We build presses and moulding machines, and each needs oil for two separate circuits from one electric motor.
We want a double vane hydraulic pump: two fixed-flow pumping sections in one unit.

1. Flow at 1,200 rpm and low pressure: at least 110 l/min in the main circuit and 30 l/min in the second. At working pressure, in mineral oil of 32 cSt filtered to 10 µm: at least 90 and 24 l/min.
2. Working pressure: 150 bar in both circuits at once. Each circuit has its own relief valve.
3. Motors run at 1,000 to 1,500 rpm, clockwise as seen from the shaft end. A few machines turn the other way; the same pieces must serve them.
4. Mounting: SAE J744 C two-bolt flange, pilot 127 x 12.7 mm, two 17.5 mm holes 181 mm apart.
5. Drive: a flexible coupling, its hub bored 25.4 mm for a 6.35 mm square key and 40 mm long. The shaft ends 56 mm from the mounting face.
6. Pipes: SAE J518 code 61 flanges with metric screws. One 3 in inlet for both circuits (M16, 106.4 x 61.9 mm), main outlet 1 1/4 in (M10, 58.7 x 30.2 mm), second outlet 3/4 in (M10, 47.6 x 22.2 mm). Oil arrives at up to 1.4 bar above atmosphere.
7. Pipework differs between machines: each outlet must be able to point at least four ways relative to the inlet.
8. Room, shaft end included: 410 mm long, 240 mm wide, 210 mm high.
9. Mass: at most 38 kg, for lifting into place.
10. Wearing parts are replaced on site, without unbolting the pump from the motor or aligning it again.
11. In store and transit, openings and shaft end are protected from dirt and knocks. The protection comes off by hand.
12. Volume: 2,000 a year, in our machining shop, from bought castings. We have one spline hob (module 1, 20 degrees) and one grinder that can follow a non-round contour.

**Design reasoning**

## What flow and pressure ask for

At 1,200 rpm, 110 and 30 l/min need 92 and 25 cm³ a turn. I expect up to 20% leakage in front and 25% at the rear at full pressure, so 90 and 24 l/min need 94 and 27 cm³. I aim at a little over 105 and 30.

A relief valve lets pressure rise above its setting before it passes the full flow. I therefore size everything for 172 bar, 15% over working pressure. Torque is 17.2 MPa x 136,000 mm³ / 2π = 372 N m, or about 410 N m with friction. Some 90 N m of that goes to the rear section.

## Two sections in the room of one pump

| Choice | Taken | Dropped, and why |
|---|---|---|
| Arrangement | Both sections in line, inlet between them | Side by side: rings of 114 and 83 mm leave 43 mm of the 240 mm width for all walls, and the second section needs gears and its own shaft |
| Ring | Two lobes, so opposite pressures cancel | One lobe: 17.2 MPa on one side of an 80 x 45 mm rotor is 62 kN; a 6207 bearing is rated at about 26 kN |
| Vane loading | A small piston (insert) under each vane | Outlet pressure under the whole foot: 17.2 x 2.47 x 44.95 = 1,910 N on the tip. Springs: 180,000 strokes an hour at 1,500 rpm |
| Wearing faces | Two complete cartridges | Faces cut in the castings: wear would scrap castings on site |
| Closing the stack | Outlet pressure | Clamping by the casting bolts: stack and bore lengths would have to match closely |

The body carries flange, shaft bearing and front outlet. The inlet housing carries the 3 in port, and the cover the rear outlet. The cartridges stand with their inlet sides facing, so one web in the housing seats both, and one cored gallery feeds both.

## Rings, rotors and vanes

The front ring is 45 mm wide, with radii of 40.5 and 45 mm. It sweeps 2 x 45 x π x (45² - 40.5²) = 109 cm³. The strip of each vane above its insert takes back nearly 3, which leaves about 106. The rear ring, 27 mm wide with radii of 29 and 32 mm, gives 30 cm³.

Each rotor has twelve vanes, 30° apart. The cam rises and falls over 54° and dwells for 36°. Tapered notches open the delivery ports gently and take 5° of a dwell. The remaining 31° still exceeds the pitch, so a vane always parts inlet from outlet.

Drillings give each vane's foot the pressure of the pocket behind the vane. Only the strip above the insert always has outlet pressure: 10 x 2.47 x 17.2 = 425 N on a front vane. Before pressure builds, centrifugal force alone holds the vanes out. The start of the front ramp asks for about three quarters of it, at any speed.

Rings are wider than rotors by 0.05 mm in front and 0.03 mm at the rear. Each width is ground to ±0.005 mm.

## Pressure closes the stack

Outlet oil fills a chamber behind each outlet plate, between a hub seal and a rim seal. In front it presses on π x (57.2² - 36.1²) = about 6,180 mm², so 106 kN holds the cartridge on its seat; at the rear it is 62 kN. Two screws hold each cartridge together at rest, with 0.5 mm of end play in the casting.

The same forces pull at the joints. Four M16 body bolts at 221 N m clamp with about 276 kN, and four M12 cover bolts at 64 N m with about 107 kN.

Two pins through each cartridge enter the web and take the reaction torque. Behind each seat, an arch crosses the upper oil channel. If a cartridge is put in a quarter turn out, a pin strikes the arch, the cartridge stands 3.5 mm proud and the joint won't close.

## 410 N m through a 25.4 mm end

The coupling fixes the shaft end. Nominal shear there is 16 x 410,000 / (π x 25.4³) = 127 MPa, and 119 MPa in the 26 mm neck before the front spline. The key's flank carries 32.3 kN on 3.2 x 33.5 mm inside the hub, or about 300 MPa. Shaft, key and coupling hub must all be quenched and tempered. The hub is the buyer's, who has yet to confirm its steel.

One hob cuts both splines, of 28 and 20 teeth. A ball bearing locates the shaft, and a bush in the front inlet plate steadies its tail. Leakage oil drains to the inlet, so the lip seal sees inlet pressure plus the drop in the drains.

## Pieces, materials and processes

| Pieces | Material | Process | What it asks of the shape |
|---|---|---|---|
| Body, housing, cover | Cast iron GJL-300; housing in ductile iron GJS-600 | Sand cast with cores, machined, painted | 1.2° draft, fillets, 2.5 mm of stock |
| Inlet and outlet plates | Ductile iron GJS-600 | Sand cast, turned, milled, lapped | Round pocket corners |
| Cam rings | Bearing steel 100Cr6 | Turned from tube, hardened, ground | Metal round the holes |
| Rotors | Case-hardening steel 20MnCr5 | Turned, broached, slotted, drilled, hardened, ground | Round slot roots, spot faces for slanted drillings |
| Vanes; inserts | High-speed steel M2; tool steel O1 | Blanked from strip, hardened, ground | One thickness |
| Shaft | 42CrMo4 | Turned, hobbed, induction hardened, ground | Run-outs for the hob, steps down from one collar |
| Port caps, shaft sleeve | LDPE | Injection moulded | Thin, even walls |

Bearing, bush, seals, key, pins, screws and retaining rings are bought, the cartridges' pins and screws in extra-long sizes.

## Order of assembly

1. Build each cartridge on its outlet plate: rotor, vanes with inserts, ring, pins, inlet plate, screws, seals.
2. Press the lip seal into the body and lay in the washer. Fit the shaft with its bearing, then the spiral ring.
3. Slide in the front cartridge. Add O-ring, housing and body bolts.
4. Insert the rear cartridge. Add O-ring, cover and cover bolts.
5. Fit the key; test and paint; fit caps and sleeve.

## Check against the brief

The model that follows doesn't yet have the lighter castings that the limit on mass asks for. This holds up its release.

| Need | Verdict |
|---|---|
| Flow, low pressure | Met by displacement: about 127 and 36 l/min |
| Flow, working pressure | To be tested; estimated at 102 and 27 l/min |
| 150 bar | To be tested. Joint clamping exceeds the thrust at 172 bar. Estimated peaks: 510 MPa in the rings, 145 MPa in the corner of the rear seat, which is high for grey iron. The housing is therefore cast in ductile iron GJS-600, like the plates: it yields at about 370 MPa, 2.5 times that peak, but costs more than grey iron. Still to be worked out before release: the peaks in body and cover, which stay in grey iron, and fatigue of castings and rings as the pressure comes and goes |
| 1,000 to 1,500 rpm | To be tested, above all a start in cold oil, since there are no springs |
| Other hand of rotation | Met: ring, rotor and vanes are turned over; the plates have holes and notches for both hands |
| Flange, shaft end, ports | Met: pilot 127 x 12.7 mm, 17.5 mm holes 181 mm apart; end 25.4 x 56 mm, 6.35 mm key, 40 mm clear for the hub; ports M16 on 106.4 x 61.9, M10 on 58.7 x 30.2 and 47.6 x 22.2 mm |
| Inlet at 1.4 bar | To be tested: the lip seal is a 3 bar type, which leaves 1.6 bar for the drop in the 3 mm drains. If that is more, they must be wider |
| Outlet directions | Met: both joints have four bolts on a square, so each outlet turns in 90° steps |
| Room | Met: 368 x 214 x 187 mm of 410 x 240 x 210 mm, with caps and sleeve, and at most about 202 mm high with the outlets turned, as long as the flange's two bolts lie level |
| Mass | Missed: 40.0 kg, 2 kg over. Most of the weight lies in the three housing castings. Their walls must lose at least those 2 kg, about 280 cm³ of iron, and some more for castings that come out heavy. Their stress and stretch at 172 bar must then be worked out again |
| Service on site | Met for the cartridges: body and shaft stay on the motor. Inlet and rear outlet pipes must come off. To be tested for bearing and lip seal, which need the shaft drawn rearward out of the coupling |
| Protection | To be tested for grip and pull by hand: three push-in caps and a sleeve |
| 2,000 a year | Tight: 4,000 cam tracks at an estimated 50 minutes are 3,300 hours on the one grinder, most of two shifts. This stays open until trial rings prove the time and the buyer grants both shifts |

The shaft end is the other weak spot. A 31.75 mm end would halve the shear, but the coupling doesn't take it. The nominal shear leaves out the notches at key seat and collar, so fatigue there must be calculated before release. If it fails, the buyer must be asked for a coupling with a larger bore.

design.py (build123d, millimetres) builds the pieces and their assembly, and ends with product, the parts list, where each made piece names the folder of its shop programs. Its other words: bodies: what moves as one, the first standing still; joins: how the copies of a body hold; joints: a tree, each at 0 in the pose drawn; loose: taken away before the rest moves; flexible: thin and springy; followers: pushed along until they touch; order: each copy with the way it comes from, and how far; show: about six seconds of the product at work; stands: false if it is held, hung or bolted down; mounted: what a wall, door or bench holds; yearly: how many are made in a year; spec: the ratings, loads, sizes and flows of such a product; tolerances: datums, sizes and fits that matter, by piece. Part 1 of 2:

FILE: design.py
from functools import cache
from math import acos, asin, atan2, cos, degrees, pi, radians, sin, sqrt, tan
from types import SimpleNamespace

from build123d import *

DRAFT, BLEND, RAW = 1.2, 3, 6  # castings: draft, inside radius, and how far a form runs past its machined faces
STOCK = 2.5  # left by patterns and cores on what is machined
PLAY = 0.1  # cartridges in their bores

# Body; x runs rearward from the mounting face. Outlines are corners (u, v, radius), here of one quarter.
PILOT_D, PILOT_L, MOUNT_SPAN, MOUNT_HOLE = 127, 12.7, 181, 17.5  # SAE J744 C
MOUNT_SPOT_D, MOUNT_SPOT_X = 32, 13  # seats for ISO 7089 M16 washers
FLANGE = [(107, 0, 200), (106, 28, 10), (0, 84, 74)]
BARREL = [(74.3, 0, 60), (69.3, 22, 30), (68.3, 68.3, 15), (22, 69.3, 30), (0, 74.3, 60)]
FLANGE_T, BARREL_X, BODY_L, NOSE_D = 15.5, 17, 80, 46
FRONT_PAD = 62, 98, 13
BODY_BOLT = SimpleNamespace(d=16, length=180, square=108, hole=17.5, thread=33, drill=14, depth=39)

# Housing; x from its front face
HOUSING_L, CHEEK_X, SHOULDER_X = 170, 47, 156
WEB_R, WEB_TOP, CHANNEL_W, SEAT_CORNER = (46, 32), 54, 40, 2  # one web between both seats carries the cartridges' thrust of 106 and 62 kN
ARCH_GAP, ARCH_L, ARCH_R = 1.5, 10, (56, 42)  # arches just behind the seats stop the pins of a cartridge that is turned wrongly
BOLT_NOTCH = [(40, 40, 19), (80, 21), (80, 80), (21, 80)]
CHEEKS = [(72.9, 0, 200), (71.3, 68.3, 20), *BARREL[3:]]
TOWER = [(61, 0, 60), (47.5, 71, 18), (22, 71, 18), (9, 58, 4)]
HOOD_W, HOOD_ROWS = 102, [(30, -27), (77, -27), (109, 10)]  # height, and shift of the tower's front there
LUG_CIRCLE, LUG_R, LUG_X = 67, 15, 113
COVER_BOLT = SimpleNamespace(d=12, length=60, hole=13.5, sink_d=20, sink=12, thread=28, drill=10.2, depth=33)

# Cover; x from its joint face, z toward its outlet
COVER = [(63.4, 0, 200), (62.1, 62.4, LUG_R)]
REAR_PAD = [(43.5, 99), (45.6, 0, 100), (44.6, -45, 36)]  # one side; it runs on round the hub's well
COVER_L, COVER_TURN, REAR_PAD_L, REAR_PAD_R = 51, 45, 60, 11
SPIGOT_D, SPIGOT_L, SPIGOT_PLAY = 100, 3, 0.06  # centres the cover in the housing

# Ports to SAE J518 code 61, metric threads: 1 1/4, 3 and 3/4 in
FRONT_PORT = SimpleNamespace(x=48.5, z=93, d=32, floor=68, bolts=(30.2, 58.7), tap=10, thread=22, drill=8.5, depth=26)
INLET_PORT = SimpleNamespace(x=94, z=103, d=76, floor=91, bolts=(61.9, 106.4), tap=16, thread=34, drill=14, depth=37.2)
REAR_PORT = SimpleNamespace(x=31, z=93, d=19, floor=50, bolts=(22.2, 47.6), tap=10, thread=22, drill=8.5, depth=26)
FRONT_DUCT = [(60.5, 38, 5, 27, 4.5), (FRONT_PORT.x, 71, 17, 17, 16)]  # x, z, half length, half width, corner
REAR_DUCT = [(24, 27, 3, 17, 2.5), (REAR_PORT.x, 53, 10.5, 10.5, 10)]
FRONT_CAP = [(31, 49, 13)], [(24, 33.5, 8)]  # rim, and the outer of two beads
INLET_CAP = [(60.5, 0, 60), (47.5, 73.5, 18)], [(49.5, 0, 50), (35, 60, 12)]
REAR_CAP = [(27.5, 43, 11)], [(19, 33.5, 7)]
CAP_T, BEAD_W, BEAD_H, BEAD_PITCH = 1.5, 0.8, 0.3, 2.4
PLUG_L, PLUG_WALL, PLUG_PLAY = 8, 1.2, 0.3
PLUG_RIBS, RIB_R, RIB_GRIP = 4, 0.8, 0.2  # only these ribs grip the port

# Cartridges; z runs from the outlet plate's running face toward the inlet plate, angles from the middle of a suction port
FRONT = SimpleNamespace(
    face=93, hand=1, d=114.25, width=45, minor=40.5, major=45, window=[(12, 0, 2.2), (0, 5.5, 17)],  # cam ring
    inlet_t=25, outlet_l=48.4, rim=20, gallery_r=52, hub_d=72.15, gallery=13, bore=32, port_r=37.5, feed_w=3,  # plates
    teeth=28, slot=2.5, root_r=25.5, feed_r=33.5, hole=4, balance=3, side_play=0.05,  # rotor
    vane_h=14.5, notch_w=10, notch_h=7, insert_h=8.6, slot_play=0.03,  # vanes
    bolt_r=51, screw=5, screw_l=70, tap_drill=4.2, sink_d=9.5, sink=8, pin=6, pin_l=85, hub_ring=67, joint_ring=120)
REAR = SimpleNamespace(
    face=249, hand=-1, d=82.6, width=27, minor=29, major=32, window=[(7, 0, 1.6), (0, 3.2, 9)],
    inlet_t=18, outlet_l=36.8, rim=14, gallery_r=36, hub_d=47.15, gallery=7, bore=24, port_r=27.5, feed_w=2,
    teeth=20, slot=2, root_r=18, feed_r=24, hole=3, balance=2, side_play=0.03,
    vane_h=10.5, notch_w=7, notch_h=5, insert_h=6.2, slot_play=0.025,
    bolt_r=36.5, screw=4, screw_l=45, tap_drill=3.3, sink_d=7.5, sink=6, pin=4, pin_l=55, hub_ring=42, joint_ring=102)
VANES, RAMP, ROTOR_GAP = 12, 54, 0.5  # the cam rises and falls over RAMP degrees and dwells between
FINE = 0.005  # plus or minus, on the ground sizes that set side play and slot play
BALANCE_HOLES, BALANCE_ANGLE, DRAIN_D = 4, 22, 3  # drillings to each slot's root, their mouths behind the slot; drains for leakage
SPOT_RIM, SPOT_DEPTH = 0.5, 1.5  # spot faces, on which those drillings start square
TIP_R, TIP_CREST, TIP_BEVEL = 1, 0.3, 30  # the crest lies close behind the vane's leading face
RELIEF_D, RELIEF_IN = 1.5, 0.2  # drilled corners of the vane's notch
SUCTION_CORNER, SHADOW_DEPTH, FEED_DEPTH, BLEED_R, BLEED_ANGLE = 4.5, 3, 1.5, 1.5, 5
SCREW_PLAY, PIN_GRIP, PIN_PLAY, PIN_OUT = 0.5, 0.01, 0.04, 5
RING_PLAY, RING_INSET = 0.3, 0.1  # the ring's pin holes lie inward: the pins centre it at rest and let it swell under pressure
CORD, GROOVE_DEPTH, GROOVE_W, BACKUP_T, HUB_LAND = 3, 2.3, 4, 1.4, 2.5  # O-rings
RIM_SEAL, RIM_GLAND, STEP_H, END_PLAY = 3.5, 3, 4.5, 0.5  # square seals, squeezed between the plate's step and its bore
BUSH = SimpleNamespace(d=25, outside=28, length=20, grip=0.07, drain_r=18.5, recess=2)  # d and outside once pressed in

# Shaft group
SHAFT_D, SHAFT_OUT = 25.4, 56  # keyed end: diameter and key to SAE J744 25-1, length as for the C flange
KEY_W, KEY_L, KEY_FLOOR, KEY_GRIP = 6.35, 41.3, 9.1, 0.02  # 1/4 x 1 5/8 in, in a closed seat to ANSI B17.1
SHAFT_TURN = 45
COLLAR_X, COLLAR_R, LEAD_L, LEAD_H = -14.5, 1.5, 1.5, 0.9
KEY_X = COLLAR_X - (KEY_L - KEY_W) / 2  # its straight flanks run right up to the collar
SLEEVE_L, SLEEVE_OPENING, SLEEVE_NOSE_R, SLEEVE_NOSE_ANGLE, FLARE_L, FLARE_H = 38, 22.5, 2.5, 48, 4, 0.2
SLEEVE_WALL, SLEEVE_GRIP, SLEEVE_TAPER = 1, 0.35, 0.33
SEAL = SimpleNamespace(x=-8.5, d=35, outside=62, grip=0.3, width=7)  # ISO 6194
WASHER = SimpleNamespace(x=-1, d=56, outside=71.8, width=3)  # DIN 988
BEARING = SimpleNamespace(x=2, d=35, outside=72, width=17)  # 6207
CLIP_X, CLIP_T, CLIP_W, CIRCLIP_D = BEARING.x + BEARING.width, 1.5, 1.6, 33  # DIN 471 groove
SPIRAL_T, SPIRAL_W, SPIRAL_D = 2.5, 2.65, 75  # DIN 472 groove
MODULE, FLANK_ANGLE, SHIFT, BACKLASH = 1, 20, 0.5, 0.08  # involute splines on the ISO 53 basic rack, tips ground short, side fit
SHAFT_TEETH, HUB_TEETH = (SHIFT - 1.25, SHIFT + 0.5), (SHIFT - 0.75, SHIFT + 0.6)  # inner and outer end of the flanks, in modules from the pitch circle
HUB_LEAD = 0.5  # a rotor's lead-ins start so far outside its flanks, beyond the round roots
BUSH_END, JOURNAL_D = 166, BUSH.d - 0.06
CENTRE_D = 7
CENTRE_DEPTH = CENTRE_D / 2 / tan(radians(30))
SHAFT_STEPS = [(COLLAR_X, SHAFT_D), (WASHER.x, SEAL.d), (BEARING.x, 43), (24, BEARING.d + 0.01),  # end and diameter of each step
               (139, MODULE * (FRONT.teeth + 2 + 2 * SHIFT)), (BUSH_END, JOURNAL_D), (250, MODULE * (REAR.teeth + 2 + 2 * SHIFT))]
SHAFT_NECKS, NECK_RAMP = [(70, 92, 26), (199, 221, 18)], 5  # run-outs for the hob: from, to, diameter

LEAN = tan(radians(DRAFT))
AXIS_Z = LUG_CIRCLE + LUG_R
COVER_X = BODY_L + HOUSING_L
FRONT_SEAT = FRONT.face + FRONT.width + FRONT.inlet_t - BODY_L
REAR_SEAT = REAR.face - REAR.width - REAR.inlet_t - BODY_L
REAR_RIB_X, SEAT_CHAMFER = REAR_SEAT + 11, SEAT_CORNER + 0.2
CORED_R = FRONT.d / 2 - STOCK, REAR.d / 2 - STOCK
LOW = (Align.CENTER, Align.CENTER, Align.MIN)
HIGH = (Align.CENTER, Align.CENTER, Align.MAX)


def polar(r, angle):
    return r * cos(radians(angle)), r * sin(radians(angle))


def outline(corners, plane=Plane.XY):
    """A sketch through corners (u, v), each rounded if it has a radius as well."""
    points, ends = [Vector(c[:2]) for c in corners], []
    with BuildSketch(plane) as sketch:
        with BuildLine():
            for i, (corner, at) in enumerate(zip(corners, points)):
                back, on = (points[i - 1] - at).normalized(), (points[(i + 1) % len(points)] - at).normalized()
                cut = corner[2] / tan(acos(back.dot(on)) / 2) if len(corner) > 2 else 0
                ends.append((at + back * cut, at + on * cut))
                if cut:
                    TangentArc(*ends[-1], tangent=-back)
            for a, b in zip(ends, ends[1:] + ends[:1]):
                Line(a[1], b[0])
        make_face()
    return sketch.sketch


def fourfold(quarter):
    half = quarter + [(-u, v, *r) for u, v, *r in quarter[::-1] if u]
    return half + [(u, -v, *r) for u, v, *r in half[::-1] if v]


def slab(start, end, plane=Plane.XZ, reach=130):
    """All between two places on the plane's first axis, with draft both ways along its second."""
    lean = reach * LEAN
    corners = [(start, 0, 200), (start + lean, -reach), (end - lean, -reach), (end, 0, 200), (end - lean, reach), (start + lean, reach)]
    return extrude(outline(corners, plane), 200, both=True, mode=Mode.PRIVATE)


def add_wall(back, x, way, reach=200):
    """A wide wall from back to x; its face is slightly crowned and has draft upward."""
    section = [(back, -reach), (back, -3 * reach), (x - way * reach * LEAN, -3 * reach), (x + way * reach * LEAN, -reach)]
    revolve(outline(section, Plane.XZ), Axis((0, 0, -reach), (1, 0, 0)))


def across(x, way=1):
    """The plane across the shaft at x, facing rearward or forward."""
    return Plane((x, 0, 0), x_dir=(0, 0, 1), z_dir=(way, 0, 0))


def sink(d, depth):
    Cylinder(d / 2, depth, align=HIGH, mode=Mode.SUBTRACT)


def cut_port(port):
    split(bisect_by=Plane.XY.offset(port.z), keep=Keep.BOTTOM)
    with Locations((port.x, 0, port.z)):
        sink(port.d, port.z - port.floor)
        with GridLocations(*port.bolts, 2, 2):
            sink(port.tap, port.thread)
            sink(port.drill, port.depth)


def duct(rows):
    """Cored: it leaves the pressure gallery wide and flat, and rises to the port at the port's section."""
    with BuildPart() as room:
        loft([outline(fourfold([quarter]), Plane((x, 0, z))) for x, z, *quarter in rows])
        fillet(room.faces().filter_by(Axis.Z).edges(), BLEND - 1)
    return room.part


def outlet_bore(c, mouth, face):
    """(x, r) from the joint face inward: bore of the plate's rim, seal shoulder, pressure gallery, bore of the hub."""
    rim, hub, way = (c.d + PLAY) / 2, (c.hub_d + PLAY) / 2, -c.hand
    shoulder = face + way * (c.rim + STEP_H + END_PLAY)
    floor = shoulder + way * c.gallery
    return [(mouth, rim + 0.8), (mouth + way * 2, rim), (shoulder, rim), (shoulder, c.gallery_r), (floor, c.gallery_r, BLEND + 1), (floor, hub + 0.8), (floor + way * 2, hub)]


def cut_joint_groove(c, plane):
    with BuildSketch(plane) as groove:
        Circle(c.joint_ring / 2 + GROOVE_W)
        Circle(c.joint_ring / 2, mode=Mode.SUBTRACT)
    extrude(groove.sketch, -GROOVE_DEPTH, mode=Mode.SUBTRACT)


BODY_BORE = outlet_bore(FRONT, BODY_L, FRONT.face) + [
    (CLIP_X + SPIRAL_W, (FRONT.hub_d + PLAY) / 2), (CLIP_X, BEARING.outside / 2), (WASHER.x, BEARING.outside / 2), (WASHER.x, SEAL.outside / 2 + 0.4),
    (WASHER.x - 1, SEAL.outside / 2), (SEAL.x, SEAL.outside / 2), (SEAL.x, NOSE_D / 2), (-PILOT_L, NOSE_D / 2)]
PILOT = [(-PILOT_L, PILOT_D / 2 - 1.5), (-PILOT_L + 1.5, PILOT_D / 2), (0, PILOT_D / 2)]
COVER_FLOOR, SUCTION_R, SUCTION_L = 39, 47.5, 7  # inlet oil reaches the rear outlet plate through a wide mouth
SPIGOT = [(-SPIGOT_L, SPIGOT_D / 2 - 0.5), (0.8 - SPIGOT_L, (SPIGOT_D - SPIGOT_PLAY) / 2), (0, (SPIGOT_D - SPIGOT_PLAY) / 2)]
COVER_BORE = [(-SPIGOT_L, SUCTION_R), (SUCTION_L, SUCTION_R)] + outlet_bore(REAR, SUCTION_L, REAR.face - COVER_X) + [(COVER_FLOOR, (REAR.hub_d + PLAY) / 2)]
COVER_WELL = [(COVER_FLOOR, 21), (COVER_FLOOR + 6, 21, BLEND), (COVER_FLOOR + 6, 0)]  # as cored


@cache
def body_form():
    with BuildPart() as barrel:
        add_wall(-2 * RAW, FLANGE_T, 1)
        extrude(outline(fourfold(BARREL), Plane.YZ), BODY_L + RAW)
        fillet(barrel.edges(Select.NEW), BLEND + 1)
    with BuildPart() as form:
        add_wall(BODY_L + 2 * RAW, BARREL_X, -1)
        extrude(outline(fourfold(FLANGE), Plane.YZ.offset(-RAW)), 2 * BARREL_X)
        fillet(form.edges(Select.NEW), BLEND + 1)
        split(bisect_by=Plane.XY.offset(-RAW))
        add(barrel.part, mode=Mode.INTERSECT)
        fillet(form.edges(Select.NEW).filter_by_position(Axis.X, 1, 2 * BARREL_X).filter_by_position(Axis.Z, 1, AXIS_Z), BLEND)
        split(bisect_by=Plane.XY)
        mirror(about=Plane.XY)
        with BuildSketch(Plane.XY.offset(FRONT_PORT.z + RAW)):
            with Locations((FRONT_PORT.x, 0)):
                RectangleRounded(*FRONT_PAD)
        extrude(amount=-FRONT_PORT.z / 2, taper=-DRAFT)
        fillet(form.edges(Select.NEW), BLEND - 1)
    return form.part


def make_body():
    with BuildPart() as body:
        add(body_form())
        split(bisect_by=Plane.YZ)
        split(bisect_by=Plane.YZ.offset(BODY_L), keep=Keep.BOTTOM)
        revolve(outline([(-PILOT_L, 0), *PILOT, (0, 0)]), Axis.X)
        revolve(outline([(BODY_L, 0), *BODY_BORE, (-PILOT_L, 0)]), Axis.X, mode=Mode.SUBTRACT)
        with Locations(across(CLIP_X, -1)):
            sink(SPIRAL_D, SPIRAL_W)
        with Locations(across(MOUNT_SPOT_X)), GridLocations(0, MOUNT_SPAN, 1, 2):
            sink(MOUNT_HOLE, FLANGE_T)
            Cylinder(MOUNT_SPOT_D / 2, FLANGE_T, align=LOW, mode=Mode.SUBTRACT)
        with Locations(across(BODY_L)), GridLocations(BODY_BOLT.square, BODY_BOLT.square, 2, 2):
            sink(BODY_BOLT.d, BODY_BOLT.thread)
            sink(BODY_BOLT.drill, BODY_BOLT.depth)
        cut_joint_groove(FRONT, across(BODY_L))
        add(duct(FRONT_DUCT), mode=Mode.SUBTRACT)
        cut_port(FRONT_PORT)
    return body.part


@cache
def housing_form():
    (ridge, _, ridge_r), (end, side, _) = TOWER[:2]
    foot, eaves, top = (z for z, _ in HOOD_ROWS)
    with BuildPart() as tower:
        extrude(outline(fourfold(TOWER), Plane.XY.offset(foot)), top - foot)
        with BuildPart() as hood:
            loft([outline([(x - ridge, 0, ridge_r), (x - end, -side), (0, -side), (0, side), (x - end, side)], Plane.XY.offset(z))
                  for z, x in HOOD_ROWS], ruled=True)
            fillet(hood.edges().filter_by_position(Axis.Z, eaves - 0.1, eaves + 0.1).filter_by_position(Axis.X, -2 * ridge, -ridge), 2 * BLEND)
            Box(4 * ridge, HOOD_W, 3 * top, mode=Mode.INTERSECT)
            fillet(hood.edges(Select.NEW).filter_by_position(Axis.X, -2 * ridge, -end), BLEND + 1)
        fillet(tower.edges(Select.NEW).filter_by_position(Axis.Z, foot + 1, top), BLEND)
    with BuildPart() as flanks:
        extrude(outline([(-RAW, 60), (CHEEK_X - 8, 60), (CHEEK_X + 8, 76), (-RAW, 76)]), 65.5, both=True)
        mirror(about=Plane.XZ)
        extrude(outline(fourfold(BARREL), Plane.YZ), HOUSING_L, both=True, mode=Mode.SUBTRACT)
    with BuildPart() as lug:
        revolve(outline([(0, LUG_X), (LUG_R, LUG_X, LUG_R - 1), (LUG_R, HOUSING_L + RAW), (0, HOUSING_L + RAW)], Plane.XZ))
    with BuildPart() as form:
        extrude(outline(fourfold(CHEEKS), Plane.YZ.offset(-RAW)), HOUSING_L + 2 * RAW)
        with Locations(across(0)), PolarLocations(LUG_CIRCLE, 4):
            add(lug.part, rotation=(0, 0, 180))
        fillet(form.edges(Select.NEW).filter_by_position(Axis.X, 0, HOUSING_L), BLEND + 1)
        with Locations((INLET_PORT.x, 0, 0)):
            add(tower.part)
        fillet(form.edges(Select.NEW), BLEND)
        add(flanks.part, mode=Mode.SUBTRACT)
    return form.part


@cache
def inlet_gallery(prints=0):
    """The cored room round both cartridges: a web carries their seats, and a channel above and below passes it."""
    (front, rear), (wide, narrow) = CORED_R, WEB_R
    start, end = FRONT_SEAT - STOCK, REAR_SEAT + STOCK
    with BuildPart() as room:
        revolve(outline([(30, 0), (30, 62), (115, 62, 20), (150, 46), (150, 0)]), Axis.X)
        Box(2 * HOUSING_L, CHANNEL_W, 2 * AXIS_Z, mode=Mode.INTERSECT)
        extrude(outline([(22, WEB_TOP), (22, 68, 8), (49, 91, 8), (INLET_PORT.x, 91), (INLET_PORT.x, WEB_TOP)], Plane.XZ), 30, both=True)
        with Locations((INLET_PORT.x, 0, WEB_TOP)):
            Cylinder(INLET_PORT.d / 2 - STOCK, INLET_PORT.z - WEB_TOP + prints, align=LOW)
        for seat, way, r in zip((FRONT_SEAT, REAR_SEAT), (1, -1), ARCH_R):
            face, back = seat + way * ARCH_GAP, seat + way * ARCH_L
            revolve(outline([(face, 0), (face, r, BLEND), (back, r, BLEND), (back, 0)]), Axis.X, 180, mode=Mode.SUBTRACT)
        revolve(outline([(-prints, 0), (-prints, front), (7, front), (7, 63, 4), (70, 63, 4), (70, front), (start, front), (start, wide),
                         (95, wide, 3), (102, narrow, 6), (end, narrow), (end, rear), (REAR_RIB_X, rear), (REAR_RIB_X, 51, 4),
                         (160, 51, 4), (163, SUCTION_R, 4), (HOUSING_L + prints, SUCTION_R), (HOUSING_L + prints, 0)]), Axis.X)
    return room.part


def seat_bore(c, mouth, seat):
    r = (c.d + PLAY) / 2
    return [(mouth, r + 0.6), (mouth + c.hand, r), (seat, r, SEAT_CORNER)]


FRONT_BORE, REAR_BORE = seat_bore(FRONT, 0, FRONT_SEAT), seat_bore(REAR, REAR_RIB_X, REAR_SEAT)
REGISTER_L = SPIGOT_L + 0.5


def make_housing():
    with BuildPart() as housing:
        add(housing_form())
        split(bisect_by=Plane.YZ)
        split(bisect_by=Plane.YZ.offset(HOUSING_L), keep=Keep.BOTTOM)
        add(inlet_gallery(), mode=Mode.SUBTRACT)
        for c, bore in ((FRONT, FRONT_BORE), (REAR, REAR_BORE)):
            mouth, seat = bore[0][0], bore[-1][0]
            revolve(outline([(mouth, 0), *bore, (seat, 0)]), Axis.X, mode=Mode.SUBTRACT)
            with Locations(across(seat, -c.hand)), pin_places(c):
                sink(c.pin + SCREW_PLAY, PIN_OUT + 1)
        with Locations(across(HOUSING_L)):
            sink(SPIGOT_D, REGISTER_L)
        with BuildSketch(across(SHOULDER_X)):
            with PolarLocations(0, 4):
                add(outline(BOLT_NOTCH))
        extrude(amount=HOUSING_L - SHOULDER_X, mode=Mode.SUBTRACT)
        with Locations(across(SHOULDER_X)), GridLocations(BODY_BOLT.square, BODY_BOLT.square, 2, 2):
            sink(BODY_BOLT.hole, SHOULDER_X)
        with Locations(across(HOUSING_L)), PolarLocations(LUG_CIRCLE, 4):
            sink(COVER_BOLT.d, COVER_BOLT.thread)
            sink(COVER_BOLT.drill, COVER_BOLT.depth)
        cut_port(INLET_PORT)
    return housing.part


@cache
def cover_form():
    with BuildPart() as form:
        extrude(outline(fourfold(COVER), Plane.YZ.offset(-RAW - SPIGOT_L)), COVER_L + 2 * RAW + SPIGOT_L)
        add(slab(-3 * RAW, COVER_L + 1), mode=Mode.INTERSECT)
        fillet(form.edges(Select.NEW), BLEND + 2)
        with BuildPart() as pad:
            extrude(outline(REAR_PAD[::-1] + [(-u, *rest) for u, *rest in REAR_PAD], Plane.YZ), 2 * COVER_L)
            add(slab(REAR_PORT.x - REAR_PAD_L / 2, REAR_PORT.x + REAR_PAD_L / 2), mode=Mode.INTERSECT)
            fillet(pad.edges(Select.NEW).filter_by_position(Axis.Z, -REAR_PORT.z, REAR_PORT.z), REAR_PAD_R)
        fillet(form.edges(Select.NEW), BLEND)
    return form.part


def make_cover():
    with BuildPart() as cover:
        add(cover_form())
        split(bisect_by=Plane.YZ)
        revolve(outline([(-SPIGOT_L, 0), *SPIGOT, (0, 0)]), Axis.X)
        revolve(outline([(-SPIGOT_L, 0), *COVER_BORE, *COVER_WELL]), Axis.X, mode=Mode.SUBTRACT)
        with Locations(across(COVER_L - COVER_BOLT.sink)), PolarLocations(LUG_CIRCLE, 4, COVER_TURN):
            sink(COVER_BOLT.hole, COVER_L)
            Cylinder(COVER_BOLT.sink_d / 2, COVER_L, align=LOW, mode=Mode.SUBTRACT)
        cut_joint_groove(REAR, across(0, -1))
        add(duct(REAR_DUCT), mode=Mode.SUBTRACT)
        cut_port(REAR_PORT)
    return cover.part


def pin_places(c, inset=0.0):
    return PolarLocations(c.bolt_r - inset, 2, 90)


def screw_places(c, count=2):
    """The plates have four holes, so that ring, rotor and vanes can be turned over for the other hand of rotation."""
    return PolarLocations(c.bolt_r, count, -45 * c.hand)


def cam_radius(c, angle):
    """Harmonic rise over the suction port, dwell, harmonic fall over the delivery port, dwell."""
    from_minor = abs((angle * c.hand + 135) % 180 - 90)
    u = min(max((from_minor - 45) / RAMP + 0.5, 0), 1)
    return c.minor + (c.major - c.minor) * (1 - cos(pi * u)) / 2


def cam_track(c):
    def at(angle):
        return polar(cam_radius(c, angle), angle)
    with BuildSketch() as track:
        with BuildLine():
            for port in range(0, 360, 90):
                start, end = port - RAMP / 2, port + RAMP / 2
                Spline([at(start + RAMP * i / 18) for i in range(19)], tangents=[polar(1, start + 90), polar(1, end + 90)])
                ThreePointArc(at(end), at(port + 45), at(start + 90))
        make_face()
    return track.sketch


def cam_ring(c):
    with BuildPart() as ring:
        Cylinder(c.d / 2, c.width, align=LOW)
        extrude(cam_track(c), c.width, mode=Mode.SUBTRACT)
        with Locations((0, 0, c.width)):
            with pin_places(c, RING_INSET):
                sink(c.pin + RING_PLAY, c.width)
            with screw_places(c):
                sink(c.screw + SCREW_PLAY, c.width)
        window = outline(fourfold(c.window), Plane.YZ.shift_origin((0, 0, c.width / 2)))  # for suction; oval, and long in the way of the hoop stress
        extrude(window, c.d, both=True, mode=Mode.SUBTRACT)
    return ring.part


def spline_radii(teeth, form):
    return [MODULE * (teeth / 2 + height) for height in form]


def spline_flanks(teeth, play=0.0):
    """The involute flanks, in order round the spline; a hub's stand off by its play."""
    pitch, tooth = MODULE * teeth / 2, MODULE * (pi / 2 + 2 * SHIFT * tan(radians(FLANK_ANGLE)))
    root, tip = spline_radii(teeth, HUB_TEETH if play else SHAFT_TEETH)

    def involute(r):
        angle = acos(min(pitch * cos(radians(FLANK_ANGLE)) / r, 1))
        return tan(angle) - angle
    radii = root, (root + tip) / 2, tip
    halves = [(r, degrees((tooth + play) / (2 * pitch) + involute(pitch) - involute(r))) for r in radii]
    return [[polar(r, 360 * i / teeth + side * half) for r, half in halves[::-side]] for i in range(teeth) for side in (-1, 1)]


def spline_section(teeth, play=0.0):
    """A hub's roots are fully round, since the oil bends the rotor oval twice a turn."""
    flanks = spline_flanks(teeth, play)
    with BuildSketch() as section:
        with BuildLine():
            for i, (flank, following) in enumerate(zip(flanks, flanks[1:] + flanks[:1])):
                side = ThreePointArc(*flank)
                if play and i % 2 == 0:
                    TangentArc(flank[-1], following[0], tangent=side % 1)
                else:
                    Line(flank[-1], following[0])
        make_face()
    return section.sketch


def balance_holes(c):
    """Mouth and end of each drilling from the pocket behind a vane to the root of its slot."""
    levels = [c.width * (i + 0.5) / BALANCE_HOLES for i in range(BALANCE_HOLES)]
    return [(Vector(*polar(c.minor - ROTOR_GAP, -c.hand * BALANCE_ANGLE), z), Vector(c.root_r, 0, z)) for z in levels]


def rotor(c):
    width, (minor, major) = c.width - c.side_play, spline_radii(c.teeth, HUB_TEETH)
    with BuildPart() as slot:
        with BuildSketch():
            with Locations((c.root_r, 0)):
                Rectangle(c.minor - c.root_r, c.slot, align=(Align.MIN, Align.CENTER))
            with Locations((c.root_r, 0), (c.feed_r, 0)):
                Circle(c.hole / 2)
        extrude(amount=width)
        for mouth, end in balance_holes(c):
            with Locations(Plane(mouth, z_dir=end - mouth)):
                Cylinder(c.balance / 2, (end - mouth).length, align=LOW)
                Cylinder(c.balance / 2 + SPOT_RIM, 2 * SPOT_DEPTH)
    with BuildPart() as wheel:
        Cylinder(c.minor - ROTOR_GAP, width, align=LOW)
        extrude(spline_section(c.teeth, BACKLASH), width, mode=Mode.SUBTRACT)
        with Locations(Plane.XY, Plane((0, 0, width), z_dir=(0, 0, -1))):  # lead-ins for the shaft
            Cone(major + HUB_LEAD, minor - 0.2, LEAD_H, align=LOW, mode=Mode.SUBTRACT)
        with PolarLocations(0, VANES):
            add(slot.part, mode=Mode.SUBTRACT)
    return wheel.part


def vane_outline(c, stock=0.0):
    """Foot on y = 0, tip upward."""
    side, notch, roof, top = (c.width - c.side_play) / 2 + stock, c.notch_w / 2 - stock, c.notch_h - stock, c.vane_h + stock
    return [(-side, -stock), (-notch, -stock), (-notch, roof), (notch, roof), (notch, -stock), (side, -stock), (side, top), (-side, top)]


def relief_places(c):
    return Locations([(side * (c.notch_w / 2 - RELIEF_IN), c.notch_h - RELIEF_IN) for side in (1, -1)])


def vane(c):
    t = c.slot - c.slot_play
    crest, apex, drop = t - TIP_CREST, c.vane_h - TIP_R + TIP_R / cos(radians(TIP_BEVEL)), t * tan(radians(TIP_BEVEL))
    with BuildPart() as blade:
        extrude(outline(vane_outline(c)), t)
        extrude(outline([(-1, crest - t), (apex - drop, crest - t), (apex, crest, TIP_R), (apex - drop, crest + t), (-1, crest + t)], Plane.YZ),
                c.width, both=True, mode=Mode.INTERSECT)
        with relief_places(c):
            Hole(RELIEF_D / 2)
    return blade.part


def insert(c):
    with BuildPart() as piston:
        Box(c.notch_w - c.slot_play, c.insert_h, c.slot - c.slot_play, align=(Align.CENTER, Align.MIN, Align.MIN))
    return piston.part


def suction_port(c):
    with BuildSketch() as port:
        Polygon((0, 0), polar(c.d * 0.6, -RAMP / 2), polar(c.d * 0.6, RAMP / 2), align=None)
        Circle(c.port_r, mode=Mode.SUBTRACT)
        fillet(port.vertices().group_by(Axis.X)[0], SUCTION_CORNER)
    return port.sketch


def delivery_arc(c):
    """Radius, half angle and width of a delivery kidney."""
    r, width = (c.port_r + c.major) / 2, c.major - c.port_r
    return r, RAMP / 2 - degrees(asin(width / 2 / r)), width


def cut_porting(c, way, suction_depth, delivery_depth):
    """In a running face: suction cut-outs, delivery kidneys, and the groove that leads their pressure to the vane inserts."""
    r, half, width = delivery_arc(c)
    with BuildSketch() as suction:
        with PolarLocations(0, 2):
            add(suction_port(c))
    with BuildSketch() as delivery:
        with BuildLine(mode=Mode.PRIVATE) as middle:
            CenterArc((0, 0), r, 90 - half, 2 * half)
        with PolarLocations(0, 2):
            SlotArc(middle.wire(), width)
    with BuildSketch() as feed:
        SlotCenterToCenter(2 * r, c.feed_w, rotation=90)
        Circle(c.feed_r + c.feed_w / 2)
        Circle(c.feed_r - c.feed_w / 2, mode=Mode.SUBTRACT)
    for ports, depth in ((suction, suction_depth), (delivery, delivery_depth), (feed, FEED_DEPTH)):
        extrude(ports.sketch, depth, dir=(0, 0, way), mode=Mode.SUBTRACT)


def bleed_notches(c):
    """Centre lines of the tapered notches that open a delivery port gently, one for each hand of rotation."""
    r, edge = (c.minor + c.major - ROTOR_GAP) / 2, 90 - RAMP / 2
    return [(Vector(*polar(r, hand * (edge - BLEED_ANGLE)), BLEED_R), Vector(*polar(r, hand * (edge + BLEED_ANGLE)), 0)) for hand in (1, -1)]


def outlet_profile(c):
    """(r, z) from the hub's end to the running face."""
    hub, seal, step = c.hub_d / 2, (c.d + PLAY) / 2 - RIM_GLAND, -c.rim - STEP_H
    return [(hub - 0.6, -c.outlet_l), (hub, -c.outlet_l + 1), (hub, step), (seal - 0.5, step), (seal, step + 0.8), (seal, -c.rim), (c.d / 2, -c.rim), (c.d / 2, 0)]


def pin_depth(c):
    return c.pin_l - c.width - c.inlet_t - PIN_OUT


def drain_mouth(c):
    """From this suction cut-out a drilling to the bore keeps lip seal and shaft end at inlet pressure."""
    return Plane((c.port_r, 0, -c.rim / 3), z_dir=(1, 0, 0))


def outlet_plate(c):
    with BuildPart() as plate:
        revolve(outline([(c.bore / 2, -c.outlet_l), *outlet_profile(c), (c.bore / 2, 0)], Plane.XZ))
        with Locations((0, 0, HUB_LAND - c.outlet_l)):
            add(flat_ring(c.hub_d - 2 * GROOVE_DEPTH, c.d, GROOVE_W + BACKUP_T), mode=Mode.SUBTRACT)
        cut_porting(c, -1, c.rim / 2, c.rim + STEP_H)
        for start, end in bleed_notches(c):
            with PolarLocations(0, 2), Locations(Plane(start, z_dir=end - start)):
                Cylinder(BLEED_R, (end - start).length, align=LOW, mode=Mode.SUBTRACT)
        with Locations(drain_mouth(c).offset(1)):
            sink(DRAIN_D, c.port_r)
        with pin_places(c):
            sink(c.pin - PIN_GRIP, pin_depth(c) + 1)
        with screw_places(c, 4):
            sink(c.screw, 2 * c.screw)
            sink(c.tap_drill, 2 * c.screw + 3)
    return plate.part


def inlet_plate(c):
    with BuildPart() as plate:
        Cylinder(c.d / 2, c.inlet_t, align=LOW)
        chamfer(plate.edges().sort_by(Axis.Z)[-1], SEAT_CHAMFER)
        cut_porting(c, 1, c.inlet_t, SHADOW_DEPTH)
        with Locations((0, 0, c.inlet_t)):
            sink(BUSH.d + 1 if c is FRONT else c.bore, c.inlet_t)
            with pin_places(c):
                sink(c.pin + PIN_PLAY, c.inlet_t)
            with screw_places(c, 4):
                CounterBoreHole((c.screw + SCREW_PLAY) / 2, c.sink_d / 2, c.sink)
    return plate.part


BUSH_SEAT = [(BUSH.outside / 2 + 0.4, FRONT.inlet_t), (BUSH.outside / 2, FRONT.inlet_t - 1), (BUSH.outside / 2, FRONT.inlet_t - BUSH.length)]


def make_front_inlet_plate():
    with BuildPart() as plate:
        add(inlet_plate(FRONT))
        revolve(outline([(0, FRONT.inlet_t), *BUSH_SEAT, (0, FRONT.inlet_t - BUSH.length)], Plane.XZ), mode=Mode.SUBTRACT)
        Cylinder(BUSH.drain_r, BUSH.recess, align=LOW, mode=Mode.SUBTRACT)
        with PolarLocations(BUSH.drain_r, 2):  # leakage passes the bush to the inlet
            Hole(DRAIN_D / 2)
    return plate.part


def make_rear_inlet_plate(): return inlet_plate(REAR)
def make_front_outlet_plate(): return outlet_plate(FRONT)
def make_rear_outlet_plate(): return outlet_plate(REAR)
def make_front_cam_ring(): return cam_ring(FRONT)
def make_rear_cam_ring(): return cam_ring(REAR)
def make_front_rotor(): return rotor(FRONT)
def make_rear_rotor(): return rotor(REAR)
def make_front_vane(): return vane(FRONT)
def make_rear_vane(): return vane(REAR)
def make_front_insert(): return insert(FRONT)
def make_rear_insert(): return insert(REAR)


def shaft_profile():
    """(x, r) from the drive end; each step is chamfered at the end that faces away from the bearing's collar, and the keyed end has a fillet."""
    points, start = [], -SHAFT_OUT
    for end, d in SHAFT_STEPS:
        r = d / 2
        points += [(start, r - LEAD_H), (start + LEAD_L, r), (end, r)] if end <= BEARING.x else [(start, r), (end - LEAD_L, r), (end, r - LEAD_H)]
        start = end
    points.remove((BUSH_END, JOURNAL_D / 2 - LEAD_H))  # the bush journal's lead-in runs right down to the tail
    return [(*point, COLLAR_R) if point == (COLLAR_X, SHAFT_D / 2) else point for point in points]


def make_shaft():
    tail = SHAFT_STEPS[-1][0]
    with BuildPart() as shaft:
        revolve(outline([(CENTRE_DEPTH - SHAFT_OUT, 0), (-SHAFT_OUT, CENTRE_D / 2), *shaft_profile(), (tail, CENTRE_D / 2), (tail - CENTRE_DEPTH, 0)]), Axis.X)
        for c, (start, end, d) in zip((FRONT, REAR), SHAFT_NECKS):
            blank = MODULE * (c.teeth / 2 + 1 + SHIFT)
            revolve(outline([(start, blank), (start + NECK_RAMP, d / 2, 2), (end - NECK_RAMP, d / 2, 2), (end, blank)]), Axis.X, mode=Mode.SUBTRACT)
            with BuildSketch(across(end - NECK_RAMP)):
                Circle(blank + 1)
                add(spline_section(c.teeth), mode=Mode.SUBTRACT)
            extrude(amount=NECK_RAMP + c.width + 3, mode=Mode.SUBTRACT)
        with Locations(across(CLIP_X)):
            add(flat_ring(CIRCLIP_D, BEARING.d + 1, CLIP_W), mode=Mode.SUBTRACT)
        with BuildSketch(Plane.XY.offset(KEY_FLOOR)):
            SlotCenterPoint((KEY_X, 0), (COLLAR_X, 0), KEY_W - KEY_GRIP)
        extrude(amount=SEAL.d / 2 - KEY_FLOOR + 1, mode=Mode.SUBTRACT)
    return shaft.part


def make_key():
    with BuildPart() as key:
        with BuildSketch():
            SlotOverall(KEY_L, KEY_W)
        extrude(amount=KEY_W)
    return key.part


def sleeve_section(grow, z):
    """Round the shaft and drawn over the key's corners."""
    r, corner = (SHAFT_D - SLEEVE_GRIP) / 2 + grow, Vector(KEY_FLOOR + KEY_W + grow, (KEY_W + grow) / 2)
    leaves = degrees(atan2(corner.Y, corner.X) + acos(r / corner.length))
    with BuildSketch(Plane.XY.offset(z)) as section:
        with BuildLine():
            Polyline(polar(r, -leaves), (corner.X, -corner.Y), corner, polar(r, leaves))
            CenterArc((0, 0), r, leaves, 360 - 2 * leaves)
        make_face()
    return section.sketch


def sleeve_skin(wall, nose):
    """It widens toward a flared mouth; from the nose's corners (r, z) a cone rises over the key."""
    rows = [(0, -SLEEVE_WALL), (SLEEVE_TAPER, SLEEVE_L - FLARE_L), (SLEEVE_TAPER + FLARE_H, SLEEVE_L)]
    r, z, _ = Vector(nose[-1][:2]) + polar(SLEEVE_L, 90 - SLEEVE_NOSE_ANGLE)
    loft([sleeve_section(wall + grow, at) for grow, at in rows], ruled=True)
    revolve(outline([(0, -SLEEVE_WALL), *nose, (r, z), (0, 3 * SLEEVE_L)], Plane.YZ), mode=Mode.INTERSECT)


def sleeve_room():
    """Its nose is drawn in over the shaft's end, and it grips behind the chamfer."""
    lip, seat = SLEEVE_OPENING / 2, SHAFT_D / 2 - LEAD_H
    with BuildPart() as room:
        sleeve_skin(0, [(lip, -SLEEVE_WALL), (lip, (lip - seat) / tan(radians(SLEEVE_NOSE_ANGLE)))])
    return room.part


def make_shaft_sleeve():
    with BuildPart() as sleeve:
        sleeve_skin(SLEEVE_WALL, [(SLEEVE_OPENING / 2 + SLEEVE_WALL, -SLEEVE_WALL, SLEEVE_WALL)])
        fillet(sleeve.edges(Select.NEW).filter_by_position(Axis.Z, 0, SLEEVE_L / 4), SLEEVE_NOSE_R)
        add(sleeve_room(), mode=Mode.SUBTRACT)
    return sleeve.part


def port_cap(port, rim, bead):
    r = port.d / 2 - PLUG_PLAY
    with BuildPart() as rib:
        revolve(outline([(0, 0), (RIB_R, 0), (RIB_R - 0.04, -3), (RIB_R / 2, -PLUG_L), (0, -PLUG_L)], Plane.XZ))
    with BuildPart() as cap:
        extrude(outline(fourfold(rim)), CAP_T)
        fillet(cap.edges().group_by(Axis.Z)[-1], CAP_T / 3)
        with BuildSketch(Plane.XY.offset(CAP_T)):
            for inset, mode in zip((0, BEAD_W, BEAD_PITCH, BEAD_PITCH + BEAD_W), (Mode.ADD, Mode.SUBTRACT) * 2):
                add(outline(fourfold([(u - inset, v and v - inset, radius - inset) for u, v, radius in bead])), mode=mode)
        extrude(amount=BEAD_H)
        revolve(outline([(r - PLUG_WALL, 0), (r - PLUG_WALL + 0.1, -PLUG_L), (r - 0.1, -PLUG_L), (r, 0)], Plane.XZ))  # plug
        with PolarLocations(port.d / 2 + RIB_GRIP - RIB_R, PLUG_RIBS, 45):
            add(rib.part)
    return cap.part


def make_front_cap(): return port_cap(FRONT_PORT, *FRONT_CAP)
def make_inlet_cap(): return port_cap(INLET_PORT, *INLET_CAP)
def make_rear_cap(): return port_cap(REAR_PORT, *REAR_CAP)


def flat_ring(d, outside, width):
    with BuildPart() as ring:
        Cylinder(outside / 2, width, align=LOW)
        Hole(d / 2)
    return ring.part


def split_ring(d, outside, width, gap):
    with BuildPart() as ring:
        add(flat_ring(d, outside, width))
        Box(outside, gap, width, align=(Align.MIN, Align.CENTER, Align.MIN), mode=Mode.SUBTRACT)
    return ring.part


def make_spiral_ring():
    """Two turns of flat wire, with a crimp from one to the other."""
    wire, wall, gap = 1.2, 5, 12
    rise = SPIRAL_T - wire
    with BuildPart() as ring:
        extrude(outline([(-gap / 2, 0), (gap / 2, rise), (gap / 2, SPIRAL_T), (-gap / 2, wire)], Plane.YZ), SPIRAL_D)
        add(flat_ring(SPIRAL_D - 2 * wall, SPIRAL_D, SPIRAL_T), mode=Mode.INTERSECT)
        with Locations((0, 0, 0), (0, 0, rise)):
            add(split_ring(SPIRAL_D - 2 * wall, SPIRAL_D, wire, gap))
    return ring.part


def backup_ring(c):
    return split_ring(c.hub_d - 2 * GROOVE_DEPTH, c.hub_d + PLAY, BACKUP_T, 0.4)


def rim_seal(c):
    """Stretched on to the plate's step."""
    middle = c.d + PLAY - RIM_GLAND
    return flat_ring(middle - RIM_SEAL, middle + RIM_SEAL, RIM_SEAL)


def make_bush():
    """As sold; its seat closes bore and outside alike by the grip."""
    return flat_ring(BUSH.d + BUSH.grip, BUSH.outside + BUSH.grip, BUSH.length)


def o_ring(d):
    with BuildPart() as ring:
        Torus((d + CORD) / 2, CORD / 2)
    return ring.part


def make_lip_seal():  # drawn without its steel case and garter spring
    r, rim, w = SEAL.d / 2, (SEAL.outside + SEAL.grip) / 2, SEAL.width
    with BuildPart() as seal:
        revolve(outline([(r + 0.6, 0), (rim, 0), (rim, w), (rim - 2, w), (rim - 2, 2), (r + 2.5, 2), (r + 2.5, w - 1), (r + 0.6, w - 1), (r - 0.2, w - 2)], Plane.XZ))
    return seal.part


def make_body_bolt():
    with BuildPart() as bolt:
        with BuildSketch():
            RegularPolygon(12, 6, major_radius=False)
        extrude(amount=10)
        revolve(outline([(0, 0), (12, 0), (14, 1.5), (14, 8.5), (12, 10), (0, 10)], Plane.XZ), mode=Mode.INTERSECT)
        Cylinder(BODY_BOLT.d / 2, BODY_BOLT.length, align=HIGH)
    return bolt.part


def socket_screw(d, length):
    head, key = {4: (7, 3), 5: (8.5, 4), 12: (18, 10)}[d]
    with BuildPart() as screw:
        Cylinder(head / 2, d, align=LOW)
        Cylinder(d / 2, length, align=HIGH)
        with BuildSketch(Plane.XY.offset(d)):
            RegularPolygon(key / 2, 6, major_radius=False)
        extrude(amount=-0.55 * d, mode=Mode.SUBTRACT)
    return screw.part


def dowel(c):
    with BuildPart() as pin:
        Cylinder(c.pin / 2, c.pin_l, align=LOW)
        chamfer(pin.edges().filter_by(GeomType.CIRCLE), c.pin / 10)
    return pin.part


SLOTS = [360 * i / VANES for i in range(VANES)]
ON_AXIS = Pos(0, 0, AXIS_Z)
SHAFT_PLACE = ON_AXIS * Rot(180 + SHAFT_TURN, 0, 0)
COVER_PLACE = ON_AXIS * Pos(COVER_X, 0, 0) * Rot(COVER_TURN, 0, 0)
FRONT_MOUTH = ON_AXIS * Pos(FRONT_PORT.x, 0, FRONT_PORT.z)
INLET_MOUTH = ON_AXIS * Pos(BODY_L + INLET_PORT.x, 0, INLET_PORT.z)
REAR_MOUTH = COVER_PLACE * Pos(REAR_PORT.x, 0, REAR_PORT.z)


def station(x):
    return ON_AXIS * across(x).location


def stack(c, z=0.0):
    return ON_AXIS * across(c.face, c.hand).location * Pos(0, 0, z)


def turned(c, z):
    return stack(c, z) * Rot(0, 0, c.hand * SHAFT_TURN)


def in_slot(c, angle, r):
    """A vane or insert with its foot at r, and its sealing face leading."""
    return turned(c, c.width / 2) * Rot(0, 0, angle) * Plane((r, 0, 0), (0, 0, c.hand), (0, c.hand, 0)).location * Pos(0, 0, (c.slot_play - c.slot) / 2)


def vane_foot(c, slot):
    """The radius of a vane's foot when its tip touches the cam."""
    angle, crest = slot + c.hand * SHAFT_TURN, (c.slot - c.slot_play) / 2 - TIP_CREST
    tip = [Vector(c.vane_h - TIP_R, crest) + polar(TIP_R, a) for a in range(-15, 16)]
    return min(sqrt(cam_radius(c, angle + c.hand * degrees(p.Y / cam_radius(c, angle))) ** 2 - p.Y ** 2) - p.X for p in tip)


def insert_foot(c):
    return c.root_r - sqrt(c.hole ** 2 - (c.slot - c.slot_play) ** 2) / 2

if __name__ == "__main__":
    front_vane, rear_vane, front_insert, rear_insert = make_front_vane(), make_rear_vane(), make_front_insert(), make_rear_insert()
    assembly = Compound(children=[
        ON_AXIS * make_body(),  # Body-1
        ON_AXIS * Pos(BODY_L, 0, 0) * make_housing(),  # Inlet housing-1
        COVER_PLACE * make_cover(),  # Cover-1
        *[station(BODY_L + SHOULDER_X) * at * make_body_bolt() for at in GridLocations(BODY_BOLT.square, BODY_BOLT.square, 2, 2)],  # Body bolt
        *[station(COVER_X + COVER_L - COVER_BOLT.sink) * at * socket_screw(COVER_BOLT.d, COVER_BOLT.length) for at in PolarLocations(LUG_CIRCLE, 4)],  # Cover bolt
        station(BODY_L - GROOVE_DEPTH / 2) * o_ring(FRONT.joint_ring),  # Body O-ring-1
        station(COVER_X + GROOVE_DEPTH / 2) * o_ring(REAR.joint_ring),  # Cover O-ring-1
        SHAFT_PLACE * make_shaft(),  # Shaft-1
        SHAFT_PLACE * Pos(KEY_X, 0, KEY_FLOOR) * make_key(),  # Key-1
        station(SEAL.x) * make_lip_seal(),  # Lip seal-1
        station(WASHER.x) * flat_ring(WASHER.d, WASHER.outside, WASHER.width),  # Spacer washer-1
        station(BEARING.x) * flat_ring(BEARING.d, 46.8, BEARING.width),  # Bearing inner ring-1
        station(BEARING.x) * flat_ring(47.4, BEARING.outside, BEARING.width),  # Bearing outer ring-1
        station(CLIP_X) * split_ring(CIRCLIP_D, 41, CLIP_T, 4),  # Circlip-1
        station(CLIP_X) * make_spiral_ring(),  # Spiral retaining ring-1
        stack(FRONT) * make_front_outlet_plate(),  # Front outlet plate-1
        stack(FRONT) * make_front_cam_ring(),  # Front cam ring-1
        turned(FRONT, FRONT.side_play / 2) * make_front_rotor(),  # Front rotor-1
        *[in_slot(FRONT, a, vane_foot(FRONT, a)) * front_vane for a in SLOTS],  # Front vane
        *[in_slot(FRONT, a, insert_foot(FRONT)) * front_insert for a in SLOTS],  # Front insert
        stack(FRONT, FRONT.width) * make_front_inlet_plate(),  # Front inlet plate-1
        stack(FRONT, FRONT.width + FRONT.inlet_t - BUSH.length) * make_bush(),  # Bush-1
        *[stack(FRONT, -pin_depth(FRONT)) * at * dowel(FRONT) for at in pin_places(FRONT)],  # Front pin
        *[stack(FRONT, FRONT.width + FRONT.inlet_t - FRONT.sink) * at * socket_screw(FRONT.screw, FRONT.screw_l) for at in screw_places(FRONT)],  # Front screw
        stack(FRONT, HUB_LAND - FRONT.outlet_l) * backup_ring(FRONT),  # Front backup ring-1
        stack(FRONT, HUB_LAND - FRONT.outlet_l + BACKUP_T + GROOVE_W / 2) * o_ring(FRONT.hub_ring),  # Front hub O-ring-1
        stack(FRONT, -FRONT.rim - (STEP_H + END_PLAY + RIM_SEAL) / 2) * rim_seal(FRONT),  # Front rim seal-1
        stack(REAR) * make_rear_outlet_plate(),  # Rear outlet plate-1
        stack(REAR) * make_rear_cam_ring(),  # Rear cam ring-1
        turned(REAR, REAR.side_play / 2) * make_rear_rotor(),  # Rear rotor-1
        *[in_slot(REAR, a, vane_foot(REAR, a)) * rear_vane for a in SLOTS],  # Rear vane
        *[in_slot(REAR, a, insert_foot(REAR)) * rear_insert for a in SLOTS],  # Rear insert
        stack(REAR, REAR.width) * make_rear_inlet_plate(),  # Rear inlet plate-1
        *[stack(REAR, -pin_depth(REAR)) * at * dowel(REAR) for at in pin_places(REAR)],  # Rear pin
        *[stack(REAR, REAR.width + REAR.inlet_t - REAR.sink) * at * socket_screw(REAR.screw, REAR.screw_l) for at in screw_places(REAR)],  # Rear screw
        stack(REAR, HUB_LAND - REAR.outlet_l) * backup_ring(REAR),  # Rear backup ring-1
        stack(REAR, HUB_LAND - REAR.outlet_l + BACKUP_T + GROOVE_W / 2) * o_ring(REAR.hub_ring),  # Rear hub O-ring-1
        stack(REAR, -REAR.rim - (STEP_H + END_PLAY + RIM_SEAL) / 2) * rim_seal(REAR),  # Rear rim seal-1
        FRONT_MOUTH * make_front_cap(),  # Front cap-1
        INLET_MOUTH * make_inlet_cap(),  # Inlet cap-1
        REAR_MOUTH * make_rear_cap(),  # Rear cap-1
        SHAFT_PLACE * across(-SHAFT_OUT).location * make_shaft_sleeve(),  # Shaft sleeve-1
    ])

CARTRIDGES = {"Front": FRONT, "Rear": REAR}
IRON, PLATE_IRON, BLUE, ORANGE = "cast iron GJL-300", "ductile iron GJS-600", "#17477f paint", "#e8741a plastic"
FORWARD, REARWARD, UP, SLANT = [-1, 0, 0], [1, 0, 0], [0, 0, 1], [0, *polar(1, 90 + COVER_TURN)]
BAR, INLET_BAR, TORQUE = 172, 1.4, 410  # N m with both outlets at full pressure, friction included
SHIPPING = {"front cap": (UP, FRONT_MOUTH), "inlet cap": (UP, INLET_MOUTH), "rear cap": (SLANT, REAR_MOUTH), "shaft sleeve": (FORWARD, station(-SHAFT_OUT))}


def copies(name, count):
    return [f"{name}-{i + 1}" for i in range(count)]


def put(names, way, travel):
    return {"put": names if isinstance(names, list) else [names], "from": way, "travel": travel}


def cartridge_pieces(name, c):
    made = {"outlet plate": PLATE_IRON, "inlet plate": PLATE_IRON, "cam ring": "bearing steel 100Cr6", "rotor": "case-hardening steel 20MnCr5",
            "vane": "high-speed steel M2", "insert": "tool steel O1"}
    return {
        **{f"{name} {piece}": {"folder": f"{name} {piece}".lower().replace(" ", "_"), "material": material, "finish": "steel"} for piece, material in made.items()},
        f"{name} pin": {"bought": f"ISO2338 {c.pin}x{c.pin_l}"},
        f"{name} screw": {"bought": f"ISO4762 M{c.screw}x{c.screw_l}"},
        f"{name} hub O-ring": {"bought": f"ORING {c.hub_ring}x{CORD}", "material": "rubber NBR"},
        f"{name} backup ring": {"bought": f"split PTFE backup ring for a {c.hub_d} hub", "material": "PTFE", "finish": "white plastic", "grams": 1, "flexible": True},
        f"{name} rim seal": {"bought": f"square-section seal ring {c.d - 2 * RIM_SEAL:g} x {RIM_SEAL}, NBR 90", "material": "rubber NBR", "finish": "black rubber", "grams": 5}}


def cartridge_tolerances(name, c):
    """Each pair is a datum face and the face that is ground to size from it."""
    width, t, land = c.width - c.side_play, c.slot - c.slot_play, c.minor - 2
    pairs = {"cam ring": [([c.bolt_r, 0, 0], [c.bolt_r, 0, c.width])],
             "rotor": [([land, c.hole, 0], [land, c.hole, width]), ([land, -c.slot / 2, width / 2], [land, c.slot / 2, width / 2])],
             "vane": [([c.notch_w, c.notch_h, 0], [c.notch_w, c.notch_h, t]), ([-width / 2, c.notch_h, t / 2], [width / 2, c.notch_h, t / 2])]}
    return {f"{name} {piece}": {"datums": [datum for datum, _ in faces], "features": [{"at": at, "place": FINE} for _, at in faces]} for piece, faces in pairs.items()}


def slot_joints(name, c):
    """Oil at outlet pressure between them pushes each vane out to the cam, and its insert down to the slot's root."""
    for i, angle in enumerate(SLOTS, 1):
        foot, place = vane_foot(c, angle), in_slot(c, angle, c.feed_r)
        travels = {"vane": [c.minor - c.vane_h - foot - 0.05, c.major - c.vane_h - foot], "insert": [0, foot + c.notch_h - insert_foot(c) - c.insert_h]}
        for piece, travel in travels.items():  # an insert's room grows as its vane goes out; it is given for the vane as drawn
            moves = f"{name} {piece}-{i}".lower()
            yield {"name": moves, "type": "slide", "on": "shaft", "moves": moves, "at": place.position, "axis": place.y_axis.direction, "range": travel, "holds_by": "load"}


def oil_ways(c, outlet):
    """From the inlet to a pocket that grows, and from a pocket that shrinks to the outlet; the vanes carry the oil between."""
    growing, shrinking = ((stack(c, c.width / 2) * Pos(*polar(c.minor + 0.5, a))).position for a in (0, 90))
    inside = Pos(0, 0, -PLUG_L - 2)
    return [{"of": "mineral oil", "bar": INLET_BAR, "in": (INLET_MOUTH * inside).position, "out": growing},
            {"of": "mineral oil", "bar": BAR, "in": shrinking, "out": (outlet * inside).position}]


def cartridge_steps(name, c):
    """Each vane takes its insert on the bench, and both slide into their slot together."""
    top, hub, pairs = [c.hand, 0, 0], [-c.hand, 0, 0], []
    for i, angle in enumerate(SLOTS, 1):
        pairs += [{"group": f"{name} pair {i}", "steps": [{"put": [f"{name} insert-{i}"]}, put(f"{name} vane-{i}", in_slot(c, angle, 0).y_axis.direction, 15)]},
                  put(f"@{name} pair {i}", top, 50)]
    lid = [put(f"{name} inlet plate-1", top, 50)]
    if c is FRONT:
        lid = [{"group": "bushed plate", "steps": [{"put": ["Front inlet plate-1"]}, put("Bush-1", top, 40)]}, put("@bushed plate", top, 50)]
    return {"group": f"{name} cartridge", "steps": [
        {"put": [f"{name} outlet plate-1"]}, put(f"{name} rotor-1", top, 50), *pairs,
        put(f"{name} cam ring-1", top, 50), put(copies(f"{name} pin", 2), top, 65),
        *lid, put(copies(f"{name} screw", 2), top, 90),
        put(f"{name} rim seal-1", hub, 35), put(f"{name} hub O-ring-1", hub, 20), put(f"{name} backup ring-1", hub, 20)]}


product = {
    "name": "Double vane hydraulic pump",
    "yearly": 2000,
